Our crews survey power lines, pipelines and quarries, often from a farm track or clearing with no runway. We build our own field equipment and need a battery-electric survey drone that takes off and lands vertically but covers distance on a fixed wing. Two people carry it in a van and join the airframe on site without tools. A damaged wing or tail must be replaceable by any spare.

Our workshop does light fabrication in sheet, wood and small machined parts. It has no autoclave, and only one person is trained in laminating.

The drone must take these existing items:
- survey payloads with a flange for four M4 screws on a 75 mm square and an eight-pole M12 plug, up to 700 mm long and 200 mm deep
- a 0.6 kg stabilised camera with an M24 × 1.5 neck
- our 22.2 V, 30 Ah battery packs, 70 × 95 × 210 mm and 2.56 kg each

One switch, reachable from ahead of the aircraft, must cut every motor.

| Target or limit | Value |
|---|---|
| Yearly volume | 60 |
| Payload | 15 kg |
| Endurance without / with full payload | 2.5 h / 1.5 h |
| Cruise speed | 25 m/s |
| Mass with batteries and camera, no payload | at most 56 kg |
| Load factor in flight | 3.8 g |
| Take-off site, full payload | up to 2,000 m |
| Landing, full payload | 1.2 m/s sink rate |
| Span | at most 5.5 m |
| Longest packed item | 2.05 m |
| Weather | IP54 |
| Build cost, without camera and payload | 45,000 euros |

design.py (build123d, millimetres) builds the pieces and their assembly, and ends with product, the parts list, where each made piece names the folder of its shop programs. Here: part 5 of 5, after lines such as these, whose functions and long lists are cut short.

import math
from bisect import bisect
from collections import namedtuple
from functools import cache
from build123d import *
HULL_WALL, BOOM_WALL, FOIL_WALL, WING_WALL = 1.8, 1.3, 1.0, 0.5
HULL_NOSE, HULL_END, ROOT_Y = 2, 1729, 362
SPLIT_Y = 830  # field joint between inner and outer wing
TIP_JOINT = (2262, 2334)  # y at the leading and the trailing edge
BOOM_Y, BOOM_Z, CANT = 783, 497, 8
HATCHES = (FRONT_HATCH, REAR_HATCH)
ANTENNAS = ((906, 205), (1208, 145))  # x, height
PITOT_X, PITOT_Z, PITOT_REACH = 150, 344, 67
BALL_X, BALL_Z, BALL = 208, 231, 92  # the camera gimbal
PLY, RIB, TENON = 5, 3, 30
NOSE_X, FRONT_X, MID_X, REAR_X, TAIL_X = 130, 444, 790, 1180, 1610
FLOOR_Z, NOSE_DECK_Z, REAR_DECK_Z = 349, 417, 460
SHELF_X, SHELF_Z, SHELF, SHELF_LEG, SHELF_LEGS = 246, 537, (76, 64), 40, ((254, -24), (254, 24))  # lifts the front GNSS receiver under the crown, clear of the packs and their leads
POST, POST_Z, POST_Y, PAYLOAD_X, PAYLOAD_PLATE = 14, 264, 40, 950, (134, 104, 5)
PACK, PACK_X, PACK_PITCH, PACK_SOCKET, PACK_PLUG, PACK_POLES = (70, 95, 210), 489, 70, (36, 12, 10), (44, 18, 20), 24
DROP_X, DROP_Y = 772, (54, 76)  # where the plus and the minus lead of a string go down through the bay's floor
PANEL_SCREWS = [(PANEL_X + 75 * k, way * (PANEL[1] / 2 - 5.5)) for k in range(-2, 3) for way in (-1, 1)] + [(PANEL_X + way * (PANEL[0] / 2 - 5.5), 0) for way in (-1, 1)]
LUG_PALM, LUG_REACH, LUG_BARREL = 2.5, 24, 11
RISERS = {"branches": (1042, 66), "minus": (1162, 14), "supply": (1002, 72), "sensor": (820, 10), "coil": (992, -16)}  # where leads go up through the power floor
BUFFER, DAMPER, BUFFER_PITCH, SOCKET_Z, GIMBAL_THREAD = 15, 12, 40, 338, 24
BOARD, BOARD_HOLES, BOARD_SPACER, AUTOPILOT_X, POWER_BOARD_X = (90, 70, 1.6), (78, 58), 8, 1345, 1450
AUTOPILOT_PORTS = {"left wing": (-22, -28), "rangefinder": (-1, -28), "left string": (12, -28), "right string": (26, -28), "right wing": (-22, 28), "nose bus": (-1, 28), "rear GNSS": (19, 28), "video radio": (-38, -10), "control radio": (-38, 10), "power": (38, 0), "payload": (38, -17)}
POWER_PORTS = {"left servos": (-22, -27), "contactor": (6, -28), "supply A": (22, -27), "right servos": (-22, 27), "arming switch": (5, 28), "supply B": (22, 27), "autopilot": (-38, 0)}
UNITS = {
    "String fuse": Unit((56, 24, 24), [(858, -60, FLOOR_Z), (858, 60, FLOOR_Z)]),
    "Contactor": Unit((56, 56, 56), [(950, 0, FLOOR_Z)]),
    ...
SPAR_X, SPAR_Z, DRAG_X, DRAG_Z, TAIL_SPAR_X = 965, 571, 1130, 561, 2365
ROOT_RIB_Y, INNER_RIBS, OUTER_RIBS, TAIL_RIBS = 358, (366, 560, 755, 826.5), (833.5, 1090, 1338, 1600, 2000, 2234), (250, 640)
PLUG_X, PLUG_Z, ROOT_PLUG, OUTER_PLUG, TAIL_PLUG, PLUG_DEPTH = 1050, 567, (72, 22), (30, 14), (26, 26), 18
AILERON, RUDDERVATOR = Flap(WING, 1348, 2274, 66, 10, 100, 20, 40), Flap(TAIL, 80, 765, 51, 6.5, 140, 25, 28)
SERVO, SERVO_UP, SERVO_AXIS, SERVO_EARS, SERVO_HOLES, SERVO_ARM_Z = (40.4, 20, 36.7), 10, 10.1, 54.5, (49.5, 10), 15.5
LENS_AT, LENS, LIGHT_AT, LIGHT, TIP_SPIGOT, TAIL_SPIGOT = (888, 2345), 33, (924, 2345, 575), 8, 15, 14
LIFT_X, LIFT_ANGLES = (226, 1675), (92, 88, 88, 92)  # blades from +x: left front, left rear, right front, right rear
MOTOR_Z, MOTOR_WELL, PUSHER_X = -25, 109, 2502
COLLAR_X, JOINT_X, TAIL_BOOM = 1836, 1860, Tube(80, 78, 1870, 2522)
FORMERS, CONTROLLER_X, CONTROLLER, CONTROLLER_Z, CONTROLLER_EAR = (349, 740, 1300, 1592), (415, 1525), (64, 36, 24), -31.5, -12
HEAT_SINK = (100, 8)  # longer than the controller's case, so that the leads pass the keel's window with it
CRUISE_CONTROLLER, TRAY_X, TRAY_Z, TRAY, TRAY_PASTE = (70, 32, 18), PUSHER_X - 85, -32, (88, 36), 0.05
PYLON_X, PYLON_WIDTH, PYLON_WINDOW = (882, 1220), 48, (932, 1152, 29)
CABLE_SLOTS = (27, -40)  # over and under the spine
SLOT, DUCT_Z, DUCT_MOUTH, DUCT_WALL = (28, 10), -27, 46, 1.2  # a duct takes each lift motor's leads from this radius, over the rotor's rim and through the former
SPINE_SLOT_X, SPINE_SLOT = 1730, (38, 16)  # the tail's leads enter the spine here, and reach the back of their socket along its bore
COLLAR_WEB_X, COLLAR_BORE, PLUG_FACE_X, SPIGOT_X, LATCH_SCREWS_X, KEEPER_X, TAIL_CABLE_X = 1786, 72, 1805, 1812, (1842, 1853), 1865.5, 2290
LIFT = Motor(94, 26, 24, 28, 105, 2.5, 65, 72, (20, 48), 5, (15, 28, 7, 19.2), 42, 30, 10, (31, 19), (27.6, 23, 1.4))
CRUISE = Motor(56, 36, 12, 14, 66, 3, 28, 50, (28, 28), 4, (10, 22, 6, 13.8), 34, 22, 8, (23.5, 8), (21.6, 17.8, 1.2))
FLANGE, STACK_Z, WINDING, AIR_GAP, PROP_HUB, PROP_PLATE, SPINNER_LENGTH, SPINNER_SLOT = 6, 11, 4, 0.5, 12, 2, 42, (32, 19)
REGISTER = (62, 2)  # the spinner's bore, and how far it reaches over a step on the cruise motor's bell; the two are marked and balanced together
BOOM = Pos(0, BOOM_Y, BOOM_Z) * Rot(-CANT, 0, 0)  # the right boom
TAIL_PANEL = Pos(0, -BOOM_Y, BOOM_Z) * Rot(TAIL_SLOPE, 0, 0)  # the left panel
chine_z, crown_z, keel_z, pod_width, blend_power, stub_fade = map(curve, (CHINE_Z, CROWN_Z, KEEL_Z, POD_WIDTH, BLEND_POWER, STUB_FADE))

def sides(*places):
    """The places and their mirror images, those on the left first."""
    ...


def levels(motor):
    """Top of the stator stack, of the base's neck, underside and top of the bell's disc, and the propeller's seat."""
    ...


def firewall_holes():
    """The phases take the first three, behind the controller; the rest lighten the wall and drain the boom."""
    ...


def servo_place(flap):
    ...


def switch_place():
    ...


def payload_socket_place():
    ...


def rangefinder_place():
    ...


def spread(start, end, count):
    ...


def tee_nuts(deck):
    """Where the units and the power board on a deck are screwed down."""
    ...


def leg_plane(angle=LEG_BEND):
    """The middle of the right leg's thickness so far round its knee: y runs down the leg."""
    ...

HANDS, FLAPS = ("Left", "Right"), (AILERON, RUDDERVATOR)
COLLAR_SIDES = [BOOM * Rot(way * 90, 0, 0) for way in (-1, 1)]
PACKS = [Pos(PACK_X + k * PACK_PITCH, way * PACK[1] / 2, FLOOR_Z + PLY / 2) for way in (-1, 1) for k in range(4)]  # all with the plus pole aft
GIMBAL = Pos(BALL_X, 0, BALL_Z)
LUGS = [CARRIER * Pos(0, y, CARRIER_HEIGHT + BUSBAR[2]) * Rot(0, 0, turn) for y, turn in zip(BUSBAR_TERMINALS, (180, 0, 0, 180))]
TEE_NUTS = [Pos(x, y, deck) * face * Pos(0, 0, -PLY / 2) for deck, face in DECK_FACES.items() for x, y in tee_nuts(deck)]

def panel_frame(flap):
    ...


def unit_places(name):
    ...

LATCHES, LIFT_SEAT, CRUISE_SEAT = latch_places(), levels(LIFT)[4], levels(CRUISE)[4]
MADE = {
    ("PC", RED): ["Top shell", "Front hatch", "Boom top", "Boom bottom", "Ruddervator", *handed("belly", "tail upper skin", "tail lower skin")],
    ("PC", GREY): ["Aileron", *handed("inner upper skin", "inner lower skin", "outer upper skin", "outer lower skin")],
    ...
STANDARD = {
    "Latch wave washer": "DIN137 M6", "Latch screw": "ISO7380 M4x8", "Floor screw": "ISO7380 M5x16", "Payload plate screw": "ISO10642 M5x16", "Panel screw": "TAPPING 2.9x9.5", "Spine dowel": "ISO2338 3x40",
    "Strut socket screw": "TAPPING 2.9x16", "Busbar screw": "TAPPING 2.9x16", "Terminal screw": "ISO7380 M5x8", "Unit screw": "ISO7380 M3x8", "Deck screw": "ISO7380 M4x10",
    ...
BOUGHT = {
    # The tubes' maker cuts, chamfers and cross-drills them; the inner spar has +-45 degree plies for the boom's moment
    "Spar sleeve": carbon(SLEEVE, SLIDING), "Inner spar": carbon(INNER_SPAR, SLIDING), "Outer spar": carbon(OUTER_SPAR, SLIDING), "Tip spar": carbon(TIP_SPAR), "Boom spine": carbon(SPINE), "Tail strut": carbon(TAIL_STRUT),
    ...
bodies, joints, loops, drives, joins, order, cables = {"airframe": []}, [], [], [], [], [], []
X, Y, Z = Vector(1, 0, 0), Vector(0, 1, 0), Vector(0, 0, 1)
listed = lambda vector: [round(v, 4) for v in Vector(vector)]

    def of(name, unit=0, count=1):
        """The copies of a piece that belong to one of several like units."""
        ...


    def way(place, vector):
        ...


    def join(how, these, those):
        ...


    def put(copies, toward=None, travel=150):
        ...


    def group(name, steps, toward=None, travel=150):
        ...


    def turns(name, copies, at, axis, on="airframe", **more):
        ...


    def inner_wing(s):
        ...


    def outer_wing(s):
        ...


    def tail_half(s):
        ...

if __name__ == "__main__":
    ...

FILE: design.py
    def fuselage():
        walls, floors, sleeves, ribs = of("Side wall", 0, 2), of("Bay floor") + of("Power floor"), of("Spar sleeve") + of("Drag sleeve"), of("Root rib", 0, 2)
        nose, front, middle, rear, tail = (of(f"{name} bulkhead") for name in ("Nose", "Front", "Middle", "Rear", "Tail"))
        belly, top, sills, bushes = of("Left belly") + of("Right belly"), of("Top shell"), of("Front sill") + of("Rear sill"), of("Latch bush", 0, 6)
        seals, saddle, nuts = of("Front seal") + of("Rear seal"), of("Leg saddle"), iter(of("Tee nut", 0, len(TEE_NUTS)))
        chines, linings, switch = of("Front chine tape") + of("Rear chine tape"), of("Keel tape") + of("Gimbal boot") + of("Panel frame"), way(switch_place(), Z)
        # The nose and tail bulkheads meet the steep shells along an edge, where epoxy fillets that aren't listed tie them in
        join("glue", walls, floors + front + middle + rear + sleeves + saddle + of("Pack stop"))
        join("glue", saddle, of("Post", 0, 4))
        join("glue", front, of("Pack buffer", 0, 2))
        join("glue", tail, of("Strut socket"))
        for deck, z in (("Power floor", FLOOR_Z), ("Nose deck", NOSE_DECK_Z), ("Rear deck", REAR_DECK_Z), ("GNSS shelf", SHELF_Z)):
            join("press", of(deck), [next(nuts) for _ in tee_nuts(z)])
        join("glue", of("Nose deck"), nose + front)
        join("glue", of("Shelf leg", 0, 2), of("Nose deck") + of("GNSS shelf"))
        join("glue", of("Rear deck") + of("Keel web"), rear + tail)
        join("glue", ribs, sleeves)
        join("glue", top, ribs + walls + middle + rear + seals + bushes + chines + of("Antenna socket", 0, 2) + of("Antenna base"))
        join("glue", belly, top + front + middle + rear + chines + linings + of("Keel web"))
        join("glue", belly[:1], belly[1:] + of("Rangefinder"))
        join("glue", top, of("Arming switch"))  # sealant under its head, and under the payload socket's
        join("glue", belly[1:], of("Payload socket"))
        join("glue", of("Panel frame"), of("Panel seal"))
        join("glue", floors[:1], of("Strap", 0, 2))
        join("glue", of("Busbar carrier"), floors[1:])
        join("glue", of("Tail strut"), of("Strut socket") + of("Ventral fin") + of("Strut shoe"))
        join("glue", of("Leg bow"), of("Foot", 0, 2))
        for s in (0, 1):
            join("glue", ribs[s : s + 1], of("Root socket", s) + belly[s : s + 1])
            join("glue", walls[s : s + 1], of("Bay pad", s) + belly[s : s + 1])
            join("glue", seals[s : s + 1], sills[s : s + 1])
        units = [(copy, deck) for name, unit in UNITS.items() for copy, (_, _, deck) in zip(of(name, 0, len(unit.places)), unit.places)]
        screws = [(screw, deck) for k, (_, deck) in enumerate(units) for screw in of("Unit screw", k, 2)]
        below, above, shelved = (lambda copies, decks=decks: [copy for copy, deck in copies if deck in decks] for decks in ([FLOOR_Z], [NOSE_DECK_Z, REAR_DECK_Z], [SHELF_Z]))
        tees, low, decks = of("Tee nut", 0, len(TEE_NUTS)), len(tee_nuts(FLOOR_Z)), len(TEE_NUTS) - len(tee_nuts(SHELF_Z))
        shelf = [put(of("GNSS shelf")), put(tees[decks:], -Z, 20), put(of("Shelf leg", 0, 2), -Z, 20), put(shelved(units), Z, 30), put(shelved(screws), Z, 30)]
        frame = [
            put(walls[:1]), put(floors + saddle + of("Pack stop"), Y, 30), put(walls[1:], Y, 30), put(middle, Z, 380), put(front, -X, 30), put(rear, X, 30), put(of("Nose deck"), -X, 30), put(nose, -X, 30),
            put(of("Rear deck"), X, 30), put(of("Keel web"), X, 30), put(tail, X, 30), put(of("Strut socket"), X, 30), put(of("Strut socket screw", 0, 2), -X, 25),
            {"put": of("Strap", 0, 2), "in_place": "threaded"}, put(tees[low:decks], -Z, 220), put(of("Post", 0, 8), -Z, 100),
            put(tees[:low] + of("Floor washer", 0, 4) + of("Bay pad", 0, 2) + of("Pack buffer", 0, 2), Z, 300), put(of("Floor screw", 0, 4) + above(units), Z, 300), put(above(screws), Z, 300),
            put(below(units) + of("Busbar carrier"), -Z, 100), put(of("Busbar"), -Z, 100), put(of("Cable lug", 0, len(LUGS)), -Z, 100),
            put(below(screws) + of("Busbar screw", 0, 2) + of("Terminal screw", 0, len(LUGS)), -Z, 100),
            put(of("Rubber mount", 0, 4), -Z, 150), put(of("Deck screw", 0, 4), Z, 150), put(of("Gimbal socket"), -Z, 100), put(of("Gimbal socket screw", 0, 4), -Z, 150), *group("shelf", shelf, Z, 150),
            put(of("Autopilot damper", 0, 4) + of("Board spacer", 0, 4), Z, 150), put(of("Deck screw", 1, 4), -Z, 200), put(of("Autopilot board") + of("Power board"), Z, 150),
            put(of("Autopilot screw", 0, 4) + of("Power board screw", 0, 4), Z, 150), put(sleeves, Y, 500),
            *[put(of(name, s), Y * (2 * s - 1), 40) for name in ("Root rib", "Root socket") for s in (0, 1)],
        ]
        normals, flank = [way(place, Z) for place in LATCHES], way(payload_socket_place(), Z)
        upper = [put(top), put(seals + of("Antenna socket", 0, 2), -Z, 150), put(sills, -Z, 150), *[put([bush], -normal, 15) for bush, normal in zip(bushes, normals)], put(of("Arming switch"), switch, 60), put(of("Switch nut"), -switch, 50)]
        legs = [put(of("Leg bow")), *[put(of("Foot", s), Vector(0, (2 * s - 1) * leg_plane().y_dir.Y, leg_plane().y_dir.Z), 40) for s in (0, 1)]]
        return [
            put(belly[:1]), put(belly[1:], Y, 30), put(chines + linings, Z, 300), put(of("Panel seal"), -Z, 40), put(of("Rangefinder"), way(rangefinder_place(), Z), 60),
            put(of("Payload socket"), flank, 30), put(of("Payload socket nut"), -flank, 30), *group("frame", frame, Z, 400),
            put(of("Pitot tube"), -Z, 120), put(of("Pitot nut"), Z, 120), *group("top", upper, Z, 200), put(of("Antenna base"), Z, 30),
            put(of("Belly panel"), -Z, 50), put(of("Panel screw", 0, len(PANEL_SCREWS)), -Z, 30),
            *group("legs", legs, -Z, 40), put(of("Payload plate"), -Z, 40), put(of("Leg screw", 0, 4) + of("Payload plate screw", 0, 4), -Z, 40),
            put(of("Tail strut"), -Z, 100), put(of("Ventral fin"), -Z, 430), put(of("Strut shoe"), -Z, 40), put(of("Tail foot"), -Z, 20), put(of("Control antenna") + of("Video antenna"), Z, 30),
        ]

    propellers, gimbal = [], of("Gimbal base") + of("Gimbal pan arm") + of("Gimbal roll yoke") + of("Gimbal camera ball")
    order += fuselage() + [put(gimbal, -Z, 60)]
    for s in (0, 1):
        order += [*group(f"{HANDS[s].lower()} inner wing", inner_wing(s), Y * (2 * s - 1), 330), put(of("Root lock pin", s), -Z, 60)]
        order += [*group(f"{HANDS[s].lower()} outer wing", outer_wing(s), Y * (2 * s - 1), 200), put(of("Wing lock pin", s), -Z, 60)]
        join("snap", of("Root lock pin", s), of("Drag sleeve"))  # the balls lock until the pin's button is pressed
        join("snap", of("Wing lock pin", s), of("Drag spar", s))
    order += group("tail", [put(of("Tail apex")), *tail_half(0), *tail_half(1)], X, 100)
    for k, place in enumerate(sides(*COLLAR_SIDES)):
        order += [put(of(name, k, count), way(place, Z), 30) for name, count in (("Keeper", 1), ("Keeper screw", 1), ("Draw latch", 1), ("Draw latch screw", 2))]
        join("clamp", of("Draw latch", k), of("Keeper", k))  # a toggle past its centre, drawn shut and in one piece
    for k in range(len(PACKS)):
        order += [put(of("Battery pack", k), Z, 300)]
        join("press", of("Battery pack", k), of("Pack plug", k))  # sprung contacts, pulled off by hand
    for s in (0, 1):
        join("tie", of("Tie", s), of("Strap", s))
    bows = [f"Hatch bow {k}-1" for k in "ABC"]
    strikers = [f"{place} striker-1" for place in (*HANDS, "Middle")]
    join("glue", of("Front hatch"), bows + strikers)
    order += [*propellers, {"put": of("Tie", 0, 2), "in_place": "threaded"}, put(of("Pack plug", 0, len(PACKS)), Z, 100)]
    order += [*group("hatch with bows", [put(of("Front hatch")), put(bows, -Z, 60), put(strikers, Z, 40)], Z, 80), put(of("Rear hatch"), Z, 60)]
    latches = [copy for k in (0, 1) for copy in of("Turn latch", k, 2) + of("Wide turn latch", k)]
    for k, (place, latch) in enumerate(zip(LATCHES, latches)):
        order += [put(copies, way(place, Z), 20) for copies in ([latch], of("Latch wave washer", k), of("Latch screw", k))]
        turns(f"latch {k + 1}", [latch], place.position, way(place, Z), holds_by=of("Latch wave washer", k) + [latch])
    for k, name in enumerate(("front hatch", "rear hatch")):
        bodies[name] = of(name.capitalize()) + (bows + strikers) * (k == 0)
        x = HATCHES[k].rows[1][0]
        joints.append({"name": name, "type": "slide", "on": "airframe", "moves": name, "at": [x, 0, round(crown_z(x))], "axis": [0, 0, 1], "range": [0, 60], "loose": True, "after": {f"latch {3 * k + n}": 90 for n in (1, 2, 3)}})
    for k, (name, axis, on, more, torque) in enumerate((("pan", Z, "airframe", {}, 0.2), ("roll", X, "gimbal pan", {"range": [-30, 30]}, 0.15), ("tilt", Y, "gimbal roll", {"range": [-90, 20]}, 0.1))):
        turns(f"gimbal {name}", [gimbal[k + 1]], GIMBAL.position, axis, on, **more)
        drives.append({"joint": f"gimbal {name}", "by": gimbal[k : k + 2], "rated": torque, "peak": 2 * torque, "speed": 90})

    # ------------------------------------------------------------ Cables
    # 88.8 V: two strings of four packs, each through its own 200 A fuse and its own current sensor -> 400 A contactor -> 50 mm2 -> fuse block;
    #   22 A in cruise, 130 A in hover and 160 A with the full payload, 390 A for seconds in transition
    #   the autopilot counts each string's charge; it refuses to take off, or lands, if either carries under a third of the current when the rotors run
    #   it caps the current at what the live strings' fuses carry, pushers first
    #   fuse block -> root socket -> 6 mm2 to each lift controller (80 A peak, fused 80 A), and 4 mm2 through the tail socket to each cruise controller (35 A peak, fused 40 A)
    #   back from each root socket by 25 mm2 to the minus busbar; each controller -> three phases -> its stator; the motors are sensorless and have no brakes
    #   the packs' keyed plugs are the main disconnect
    # 12 V for flight, 8 A of 12: each string, by a 5 A tap ahead of its fuse -> its own converter -> power board, which flies on either -> servo rails, 5.4 V, contactor coil 0.2 A
    #   the arming switch lies in the coil's lead and is lit when armed: opened, it drops the contactor and cuts all six motors, while the avionics stay on
    #   the autopilot's stop line does the same on the ground station's word; a reset of the autopilot leaves the contactor closed
    # 12 V for the mission, apart from that: a third tap -> mission converter -> video radio 1 A, gimbal 1.3 A and payload socket 4 A, each behind its own fuse
    #   the payload socket has two pins for plus, two for minus, and the autopilot's serial pair, trigger and event line
    # 7.4 V, 2 x 5 A: power board -> root socket -> wing socket -> aileron servo and light; -> tail socket -> ruddervator servo
    # 5.4 V, 1.3 A of 5: power board -> autopilot board, 5 V behind its diode -> control radio (UART), current sensors (analogue), GNSS receivers, airspeed sensor and rangefinder (CAN)
    #   each of these six ports has a very fast fuse of its own, 0.5 A and the radio's 1 A; the processor's regulator stands apart, behind a diode
    #   and 940 uF, which carry it through the 1.3 ms that a shorted lead takes to open its fuse
    # The autopilot commands the motor controllers over CAN and the servos by pulses; the gimbal's drivers and encoders are its own, behind its slip ring
    # A signal or 12 V cable holds all its cores; leads of motors, controllers and servos have plugs and slack to draw the unit out,
    #   and the looms are tied to the frames that they pass; plugs, slack and ties aren't drawn
    PLUS, MINUS, SIGNAL, PHASES = "red rubber", "black rubber", "grey plastic", ("yellow rubber", "blue rubber", "white rubber")

    def cable(d, finish, *points, both=False):
        """Runs along the points, with bends of 3.2 diameters; both adds its mirror image."""
        for flip in (1, -1)[: 1 + both]:
            line = [Vector(p.X, flip * p.Y, p.Z) for p in map(Vector, points)]
            ways = [(b - a).normalized() for a, b in zip(line, line[1:])]
            through = [(line[0], ways[0])]
            for corner, u, v in zip(line[1:], ways, ways[1:]):
                run = max(3.2 * d * math.tan(math.radians(u.get_angle(v)) / 2), 2)
                through += [(corner - u * run, u), (corner + v * run, v)]
            cables.append({"d": d, "finish": finish, "through": [["airframe", listed(p), listed(u)] for p, u in [*through, (line[-1], ways[-1])]]})

    def on(frame, *points):
        return [(frame * Pos(point)).position for point in points]

    def plugged(name, x, y, height, unit=0):
        """From that height down into the top of a unit, x and y from its middle."""
        foot = unit_places(name)[unit].position + Vector(x, y)
        return [(foot.X, foot.Y, height), foot + Z * UNITS[name].size[2]]

    def hung(name, x, y, z, unit=-1):
        """On the side of a unit under the power floor, x and y from its middle; of a pair, the right one."""
        return (UNITS[name].places[unit][0] + x, UNITS[name].places[unit][1] + y, z)

    def port(name, height, power=False):
        """From a socket on a board up to that height."""
        x, y = POWER_PORTS[name] if power else AUTOPILOT_PORTS[name]
        x, seat = x + (POWER_BOARD_X if power else AUTOPILOT_X), REAR_DECK_Z + PLY / 2 + BOARD[2] + (BOARD_SPACER if power else BUFFER)
        return [(x, y, seat), (x, y, height)]

    # Battery bay: every plug has its plus lead aft, so both strings have their plus at the rear
    pole = lambda pack, sign, out=0: (PACK_X + pack * PACK_PITCH + sign * PACK_POLES / 2, (PACK[1] + PACK_PLUG[1]) / 2 + out, FLOOR_Z + PLY / 2 + PACK[2] + PACK_PLUG[2] / 2)
    lug = lambda k, x, y=0: (LUGS[k] * Pos(x, y, LUG_BARREL / 2 - 0.5)).position
    (plus_y, minus_y), (_, loop_y, lead_z), far_y = DROP_Y, pole(0, 0, 24), pole(0, 0, 45)[1]
    for pack in range(3):
        cable(7, PLUS, pole(pack, 1), pole(pack, 1, 24), pole(pack + 1, -1, 24), pole(pack + 1, -1), both=True)
    cable(7, PLUS, pole(3, 1), pole(3, 1, 24), (DROP_X, loop_y, lead_z), (DROP_X, plus_y, 400), (DROP_X, plus_y, 328), hung("String fuse", -28, -6, 328), both=True)
    cable(7, MINUS, pole(0, -1), pole(0, -1, 45), (DROP_X, far_y, lead_z), (DROP_X, minus_y, 490), (DROP_X, minus_y, 314), (1020, minus_y, 314), lug(0, LUG_REACH + 29), lug(0, LUG_REACH), both=True)

    # Under the power floor
    cable(9, PLUS, hung("String fuse", 0, -12, 334), hung("Current sensor", 0, 18, 334), both=True)
    cable(9, PLUS, hung("Current sensor", 20, -9, 333), hung("Contactor", -28, 13, 333), both=True)
    cable(12, PLUS, hung("Contactor", 28, 11, 333), hung("Fuse block", -30, 11, 333))
    for k, d in enumerate((5, 5, 4.5), -1):
        x, y = RISERS["branches"][0] + 6 * k, RISERS["branches"][1]
        cable(d, PLUS, (x, UNITS["Fuse block"].size[1] / 2, 334), (x, y, 334), (x, y, PLUG_Z), (x, ROOT_Y - PLUG_DEPTH, PLUG_Z), both=True)
    cable(9, MINUS, lug(1, LUG_REACH), (*RISERS["minus"], lug(1, 0).Z), (*RISERS["minus"], 400), *[(PLUG_X + 10, y, z) for y, z in ((40, 500), (40, PLUG_Z), (ROOT_Y - PLUG_DEPTH, PLUG_Z))], both=True)
    cable(2.5, PLUS, hung("String fuse", 28, 8, 338), hung("Converter", -38, 13, 338), both=True)
    cable(2.5, MINUS, hung("Converter", 38, 22, 333), (1060, 77, 333), lug(0, 18, 24), lug(0, 18, LUG_BARREL / 2), both=True)
    cable(2.5, PLUS, hung("String fuse", 12, 12, 336), hung("String fuse", 12, 26, 336), (1130, 86, 336), (1200, 40, 325), (1238, 28, 325), (1238, 28, 490), (1238, 62, 490), *plugged("Mission converter", -32, -10, 490))
    cable(2.5, MINUS, lug(1, 16, -LUG_BARREL / 2), lug(1, 16, -20), (1200, 32, 317), (1238, 20, 317), (1238, 20, 490), (1262, 20, 490), (1285, 54, 490), *plugged("Mission converter", -32, -18, 490))

    # Boards, radios, sensors and the payload
    for s, name in ((-1, "supply A"), (1, "supply B")):
        x, y = RISERS["supply"]
        cable(4, MINUS, *port(name, 526, True), (1420, s * 50, 526), (x + 18, s * 50, 526), (x, s * y, 480), (x, s * y, 334), hung("Converter", 38, s * 17, 334, s > 0))
    for s, hand in ((-1, "left"), (1, "right")):
        cable(4, SIGNAL, *port(f"{hand} wing", 535), (1200, s * 66, 535), (1090, s * 66, 535), (1072, s * 80, PLUG_Z), (1072, s * (ROOT_Y - PLUG_DEPTH), PLUG_Z))
        cable(4, MINUS, *port(f"{hand} servos", 510, True), (1380, s * 74, 510), (1085, s * 74, 510), (1027, s * 74, PLUG_Z), (1027, s * (ROOT_Y - PLUG_DEPTH), PLUG_Z))
    cable(4, SIGNAL, *port("autopilot", 496, True), *port("power", 496)[::-1])
    cable(3, SIGNAL, *port("video radio", 496), *plugged("Video radio", 32, 12, 496))
    cable(3, SIGNAL, *port("control radio", 496), *plugged("Control radio", 24, -10, 496))
    cable(3, MINUS, *plugged("Mission converter", -20, -20, 503)[::-1], (1292, 36, 503), (1292, -60, 503), *plugged("Video radio", 32, -10, 503))
    cable(3, SIGNAL, *port("rear GNSS", 536), *plugged("GNSS receiver", -18, 0, 536, 1))
    for s, name in ((1, "left string"), (-1, "right string")):
        x, y = RISERS["sensor"]
        lane = [(1335, -47 + 3 * s, 491), (1160, -47 + 3 * s, 491), (1100, -7 + 3 * s, 491), (880, -7 + 3 * s, 491)]
        cable(3, SIGNAL, *port(name, 491), *lane, (x, -s * y, 491), (x, -s * y, 335), hung("Current sensor", -20, 12 * s, 335, s < 0))
    cable(3, SIGNAL, *port("rangefinder", 511), (1330, -20, 511), (1235, -21, 511), (1235, -21, 324), *on(rangefinder_place(), (0, 0, -51), (0, 0, -33)))
    cable(3, MINUS, *port("contactor", 518, True), (1420, -58, 518), (1150, -58, 518), (1100, -24, 518), (*RISERS["coil"], 518), (*RISERS["coil"], 334), hung("Contactor", 28, RISERS["coil"][1], 334))
    to_payload = lambda s: [(1290, 112 + 3 * s, 494), (1200, 134 + 4 * s, 490), (1150, 134 + 4 * s, 490), *on(payload_socket_place(), (-3 * s, 0, -36), (-3 * s, 0, HULL_WALL - 15))]
    cable(4, MINUS, *plugged("Mission converter", -10, 8, 500)[::-1], *to_payload(-1))
    cable(3, SIGNAL, *port("payload", 528), (1360, 96, 528), *to_payload(1))
    forward = lambda y, z: [(1290, 0.85 * y, z), (1200, y, z), (MID_X, y, z), (FRONT_X + 60, y, z - 60), (FRONT_X - 15, y, z - 60)]
    receiver = lambda y: [(SHELF_X + x, y, SHELF_Z + 12) for x in (48, UNITS["GNSS receiver"].size[0] / 2)]
    cable(3, SIGNAL, *port("nose bus", 542), *forward(134, 505), (410, 110, 470), (320, 14, 480), *receiver(14))
    cable(3, SIGNAL, *receiver(20)[::-1], (300, 40, 480), *plugged("Airspeed sensor", 9, 0, 455))
    cable(3, MINUS, *port("arming switch", 534, True), *forward(140, 515), (410, 120, 478), (320, 84, 474), *on(switch_place(), (0, 0, -52), (0, 0, HULL_WALL - 36.7)))
    cable(4, "clear", (PITOT_X, 0, NOSE_DECK_Z + 17.5), (PITOT_X, 0, 455), *plugged("Airspeed sensor", -9, 0, 455))  # the pitot's twin hose
    down = lambda y: [(410, 22 * y, 462), (BALL_X + 60, y, 462), (BALL_X, y, 462), (BALL_X, y, SOCKET_Z + 12)]
    cable(3, MINUS, *plugged("Mission converter", -20, 16, 522)[::-1], *forward(128, 522), *down(4))
    cable(3, SIGNAL, *plugged("Video radio", 0, -20, 505)[::-1], *forward(-134, 505)[1:], *down(-4))
    for (x, _), radio in zip(ANTENNAS, ("Control radio", "Video radio")):
        cable(3, MINUS, (x, 0, crown_z(x) - 14), (x, 0, 500), *[(1160, 48, 500)] * (x < REAR_X), *plugged(radio, -24, 0, 500))

    # Wings and booms: ten lanes run out from each root plug, and all but one drop through the pylon
    lanes, over, under = spread(PLUG_X - 28.8, PLUG_X + 28.8, 9), *CABLE_SLOTS
    potted = (HEAT_SINK[0] - CONTROLLER[0]) / 2  # from the end of a heat sink to the case
    to_socket = lambda y: [(SPINE_SLOT_X - 60, y, over + 2), (SPINE_SLOT_X - 26, y, over + 2), (SPINE_SLOT_X + 22, y, 7), (PLUG_FACE_X - PLUG_DEPTH, y, 7)]

    def drop(lane, y, z):
        """From the root plug down into the boom, and on past a hanger's web."""
        x, fore = lanes[lane], lane < 3
        return [(x, ROOT_Y + PLUG_DEPTH, PLUG_Z), *on(BOOM, (x, y, (PLUG_Z - BOOM_Z + y * math.sin(math.radians(CANT))) / math.cos(math.radians(CANT))), (x, y, z), (PYLON_WINDOW[not fore], y, z))]

    for k, finish in enumerate((PLUS, MINUS)):
        y, side = -5.5 - 5.5 * k, 1 - 2 * k
        for lane, x, ahead in ((1 + k, CONTROLLER_X[0], -1), (4 + k, CONTROLLER_X[1], 1)):
            end, slot = x - ahead * HEAT_SINK[0] / 2, FORMERS[1 + (ahead > 0)]
            round_spine = [(end - ahead * run, side * y, z) for run, y, z in ((150, 8, over), (110, 23, 10), (70, 23, -12), (24, 10, under), (-potted, 10, under))]
            cable(5, finish, *drop(lane, y, 23.5), *on(BOOM, (slot - ahead * 70, side * 8, 23), (slot - ahead * 20, side * 8, over - 1), *round_spine), both=True)
        cable(4.5, finish, *drop(6 + k, y, 29), *on(BOOM, (FORMERS[2] - 20, side * 2.5, over + 2), (FORMERS[3] + 20, side * 2.5, over + 2), *to_socket(4.8 * (1 - k))), both=True)
        tray = [(PLUG_FACE_X + PLUG_DEPTH, side * 6, 0), (1950, side * 6, 0), (2020, TRAY_Z + 6, side * 11), (TRAY_X - CRUISE_CONTROLLER[0] / 2, TRAY_Z + 6, side * 11)]
        cable(4.5, finish, *on(TAIL_PANEL, *tray), both=True)
    for lane, x, ahead, z in ((0, CONTROLLER_X[0], -1, 29.5), (8, CONTROLLER_X[1], 1, 33.5)):
        end, slot = x - ahead * HEAT_SINK[0] / 2, FORMERS[1 + (ahead > 0)]
        cable(3.5, SIGNAL, *drop(lane, -8, z), *on(BOOM, (slot - ahead * 50, 0, over - 2.7), *[(end - ahead * run, y, z) for run, y, z in ((120, 0, over - 2.7), (80, 22, 10), (50, 22, -12), (20, 16, -35), (-potted, 15.5, -36))]), both=True)
    # The ruddervator servo's supply and pulses, and the cruise controller's CAN
    cable(3, SIGNAL, *drop(9, -12, 33), *on(BOOM, (FORMERS[2] - 50, -12, over + 1.5), (FORMERS[3] + 20, -12, over + 1.5), *to_socket(-4.6)), both=True)
    for k, finish in enumerate(PHASES):
        y = 9 * (k - 1)
        for x, hub, ahead in zip(CONTROLLER_X, LIFT_X, (-1, 1)):
            ducted = [(hub - ahead * run, y / 2, z) for run, z in ((DUCT_MOUTH + 2, DUCT_Z - 1), (DUCT_MOUTH - 7, MOTOR_Z - 5))]
            rising = [(x + ahead * run, across, z) for run, across, z in ((CONTROLLER[0] / 2, y, under), (CONTROLLER[0] / 2 + 6, y, under), (CONTROLLER[0] / 2 + 20, y / 2, DUCT_Z - 1))]
            cable(4, finish, *on(BOOM, *rising, *ducted), both=True)
        hole, end = firewall_holes()[k], TRAY_X + CRUISE_CONTROLLER[0] / 2
        cable(3.5, finish, *on(TAIL_PANEL, (end, TRAY_Z + 8, -y), (end + 9, TRAY_Z + 8, -y), (end + 25, *hole), (PUSHER_X + STACK_Z - 3, *hole)), both=True)
    cable(3, SIGNAL, *on(TAIL_PANEL, (PLUG_FACE_X + PLUG_DEPTH, 0, -6), (1950, 0, -6), (2020, TRAY_Z + 13, -11), (TRAY_X - CRUISE_CONTROLLER[0] / 2, TRAY_Z + 13, -11)), both=True)
    lead = lambda flap, x: on(panel_frame(flap) * servo_place(flap), (SERVO_AXIS + x, 0, -18), (SERVO_AXIS, 0, -18))
    cable(3, SIGNAL, *on(TAIL_PANEL, (PLUG_FACE_X + PLUG_DEPTH, 0, 6), (TAIL_CABLE_X - 50, 0, 6), (TAIL_CABLE_X, 0, 0), (TAIL_CABLE_X, TAIL_RIBS[0] + 20, 0)), *lead(RUDDERVATOR, 14), both=True)
    cable(4, SIGNAL, (lanes[3], ROOT_Y + PLUG_DEPTH, PLUG_Z), (lanes[3], SPLIT_Y - PLUG_DEPTH, PLUG_Z), both=True)
    outboard = lambda x: [(PLUG_X + x, SPLIT_Y + PLUG_DEPTH, PLUG_Z), (1012 + x, OUTER_RIBS[1], SPAR_Z), (1012 + x, OUTER_RIBS[3] + 20, SPAR_Z)]
    cable(3, SIGNAL, *outboard(4), *lead(AILERON, 14), both=True)
    cable(2.5, MINUS, *outboard(-4), (1008, TIP_JOINT[0], SPAR_Z + 2), (990, *LIGHT_AT[1:]), (LIGHT_AT[0] + 15, *LIGHT_AT[1:]), both=True)

    def seats(band, *places):
        """Diameters, each with a height on it, that are held to a band about the size as drawn."""
        return [{"at": [d / 2, 0, z], "size": band} for d, z in places]

    def close_fits(kind, size):
        """The seats of a motor's bearings and bell are within 0.013, those of stator, magnet ring and propeller within 0.03."""
        bore, outside, width, _ = size.bearing
        stack, top, inside, _, seat = levels(size)
        return {
            f"{kind} motor base": seats("JS6", (outside, FLANGE + width / 2), (outside, top - width / 2)) + seats("js8", (size.neck - 0.06, STACK_Z + size.stack / 2)),
            f"{kind} shaft": seats("js6", (bore, top - width / 2), (bore - 1, inside + 3)) + seats("js8", (size.pilot - 0.05, seat + PROP_HUB / 2)),
            f"{kind} bell": seats("JS6", (bore - 1, inside + 3)) + seats("js8", (size.outside - 2 * size.yoke - 0.1, stack + 2)),
        }

    # The tail's field joint keeps 0.05 to 0.15 of play; its faces are masked for anodising
    fits = {**close_fits("Lift", LIFT), **close_fits("Cruise", CRUISE), "Collar": seats("JS8", (COLLAR_BORE, COLLAR_X - 6)), "Tail spigot": seats("js8", (COLLAR_BORE - 0.1, COLLAR_X - 6))}
    # The spinner runs true within 0.02
    fits["Cruise bell"] += seats("js6", (REGISTER[0] - 0.02, levels(CRUISE)[3] - REGISTER[1] / 2))
    fits["Spinner"] = [{"at": [0, REGISTER[0] / 2, -REGISTER[1] / 2], "size": "JS6"}]
    lifting = {f"{hand.lower()} {end} lift rotor": 1 if (hand == "Left") == (end == "front") else -1 for hand in HANDS for end in ("front", "rear")}
    pushing = {"left pusher": -1, "right pusher": 1}
    spun = lambda rotors, angle: {name: hand * angle for name, hand in rotors.items()}
    steered = lambda roll, pitch, yaw: {"left aileron": roll, "right aileron": -roll, "left ruddervator": pitch + yaw, "right ruddervator": pitch - yaw}

    product = {
        "name": "Twin-boom VTOL fixed-wing survey drone",
        "yearly": 60,
        "pieces": {
            **{name: {"folder": name.lower().replace(" ", "_"), "material": material, "finish": finish} for (material, finish), names in MADE.items() for name in names},
            **{name: {"bought": standard, "finish": "stainless steel"} for name, standard in STANDARD.items()},
            "Leg screw": {"bought": "ISO4762 M5x20", "finish": "zinc steel"},
            **BOUGHT,
        },
        "bodies": bodies,
        "joins": joins,
        "joints": joints,
        "loops": loops,
        "drives": drives,
        "tools": [{"on": "Payload plate-1", "at": [PAYLOAD_X, 0, POST_Z - PAYLOAD_PLATE[2]], "payload_kg": 15}],
        "balances": True,
        "cables": cables,
        "order": order,
        "show": [
            {"move": steered(20, 25, 0), "seconds": 0.6},
            {"move": steered(-20, 0, 25), "seconds": 0.8},
            {"move": {**steered(0, 0, 0), **spun(lifting, 1080)}, "seconds": 1.5, "steady": True},
            {"move": {**spun(lifting, 2160), **spun(pushing, 1080), "gimbal tilt": -45}, "seconds": 1.5, "steady": True},
            {"move": {**spun(pushing, 2160), **steered(15, -10, 10), "gimbal pan": 90, "gimbal roll": 20, "gimbal tilt": -90}, "seconds": 1.3, "steady": True},
            {"move": {**spun(pushing, 2880), **steered(0, 0, 0), "gimbal pan": 0, "gimbal roll": 0, "gimbal tilt": 0}, "seconds": 1, "steady": True},
        ],
        "tolerances": {name: {"general": "ISO 2768-fK", "features": features} for name, features in fits.items()},
        "spec": {
            "size": [2608, 4962, 952], "grams": 50600, "volts": 88.8, "watts": 2000, "run_hours": 2.5, "ip": 54, "use": "outdoor", "mates": [["Payload plate-1", "holes 75"]],
            "loads": [{"on": "Payload plate-1", "newtons": 560, "way": [0, 0, -1], "at": [PAYLOAD_X + 37.5, 0, POST_Z - PAYLOAD_PLATE[2]]}],
        },
    }
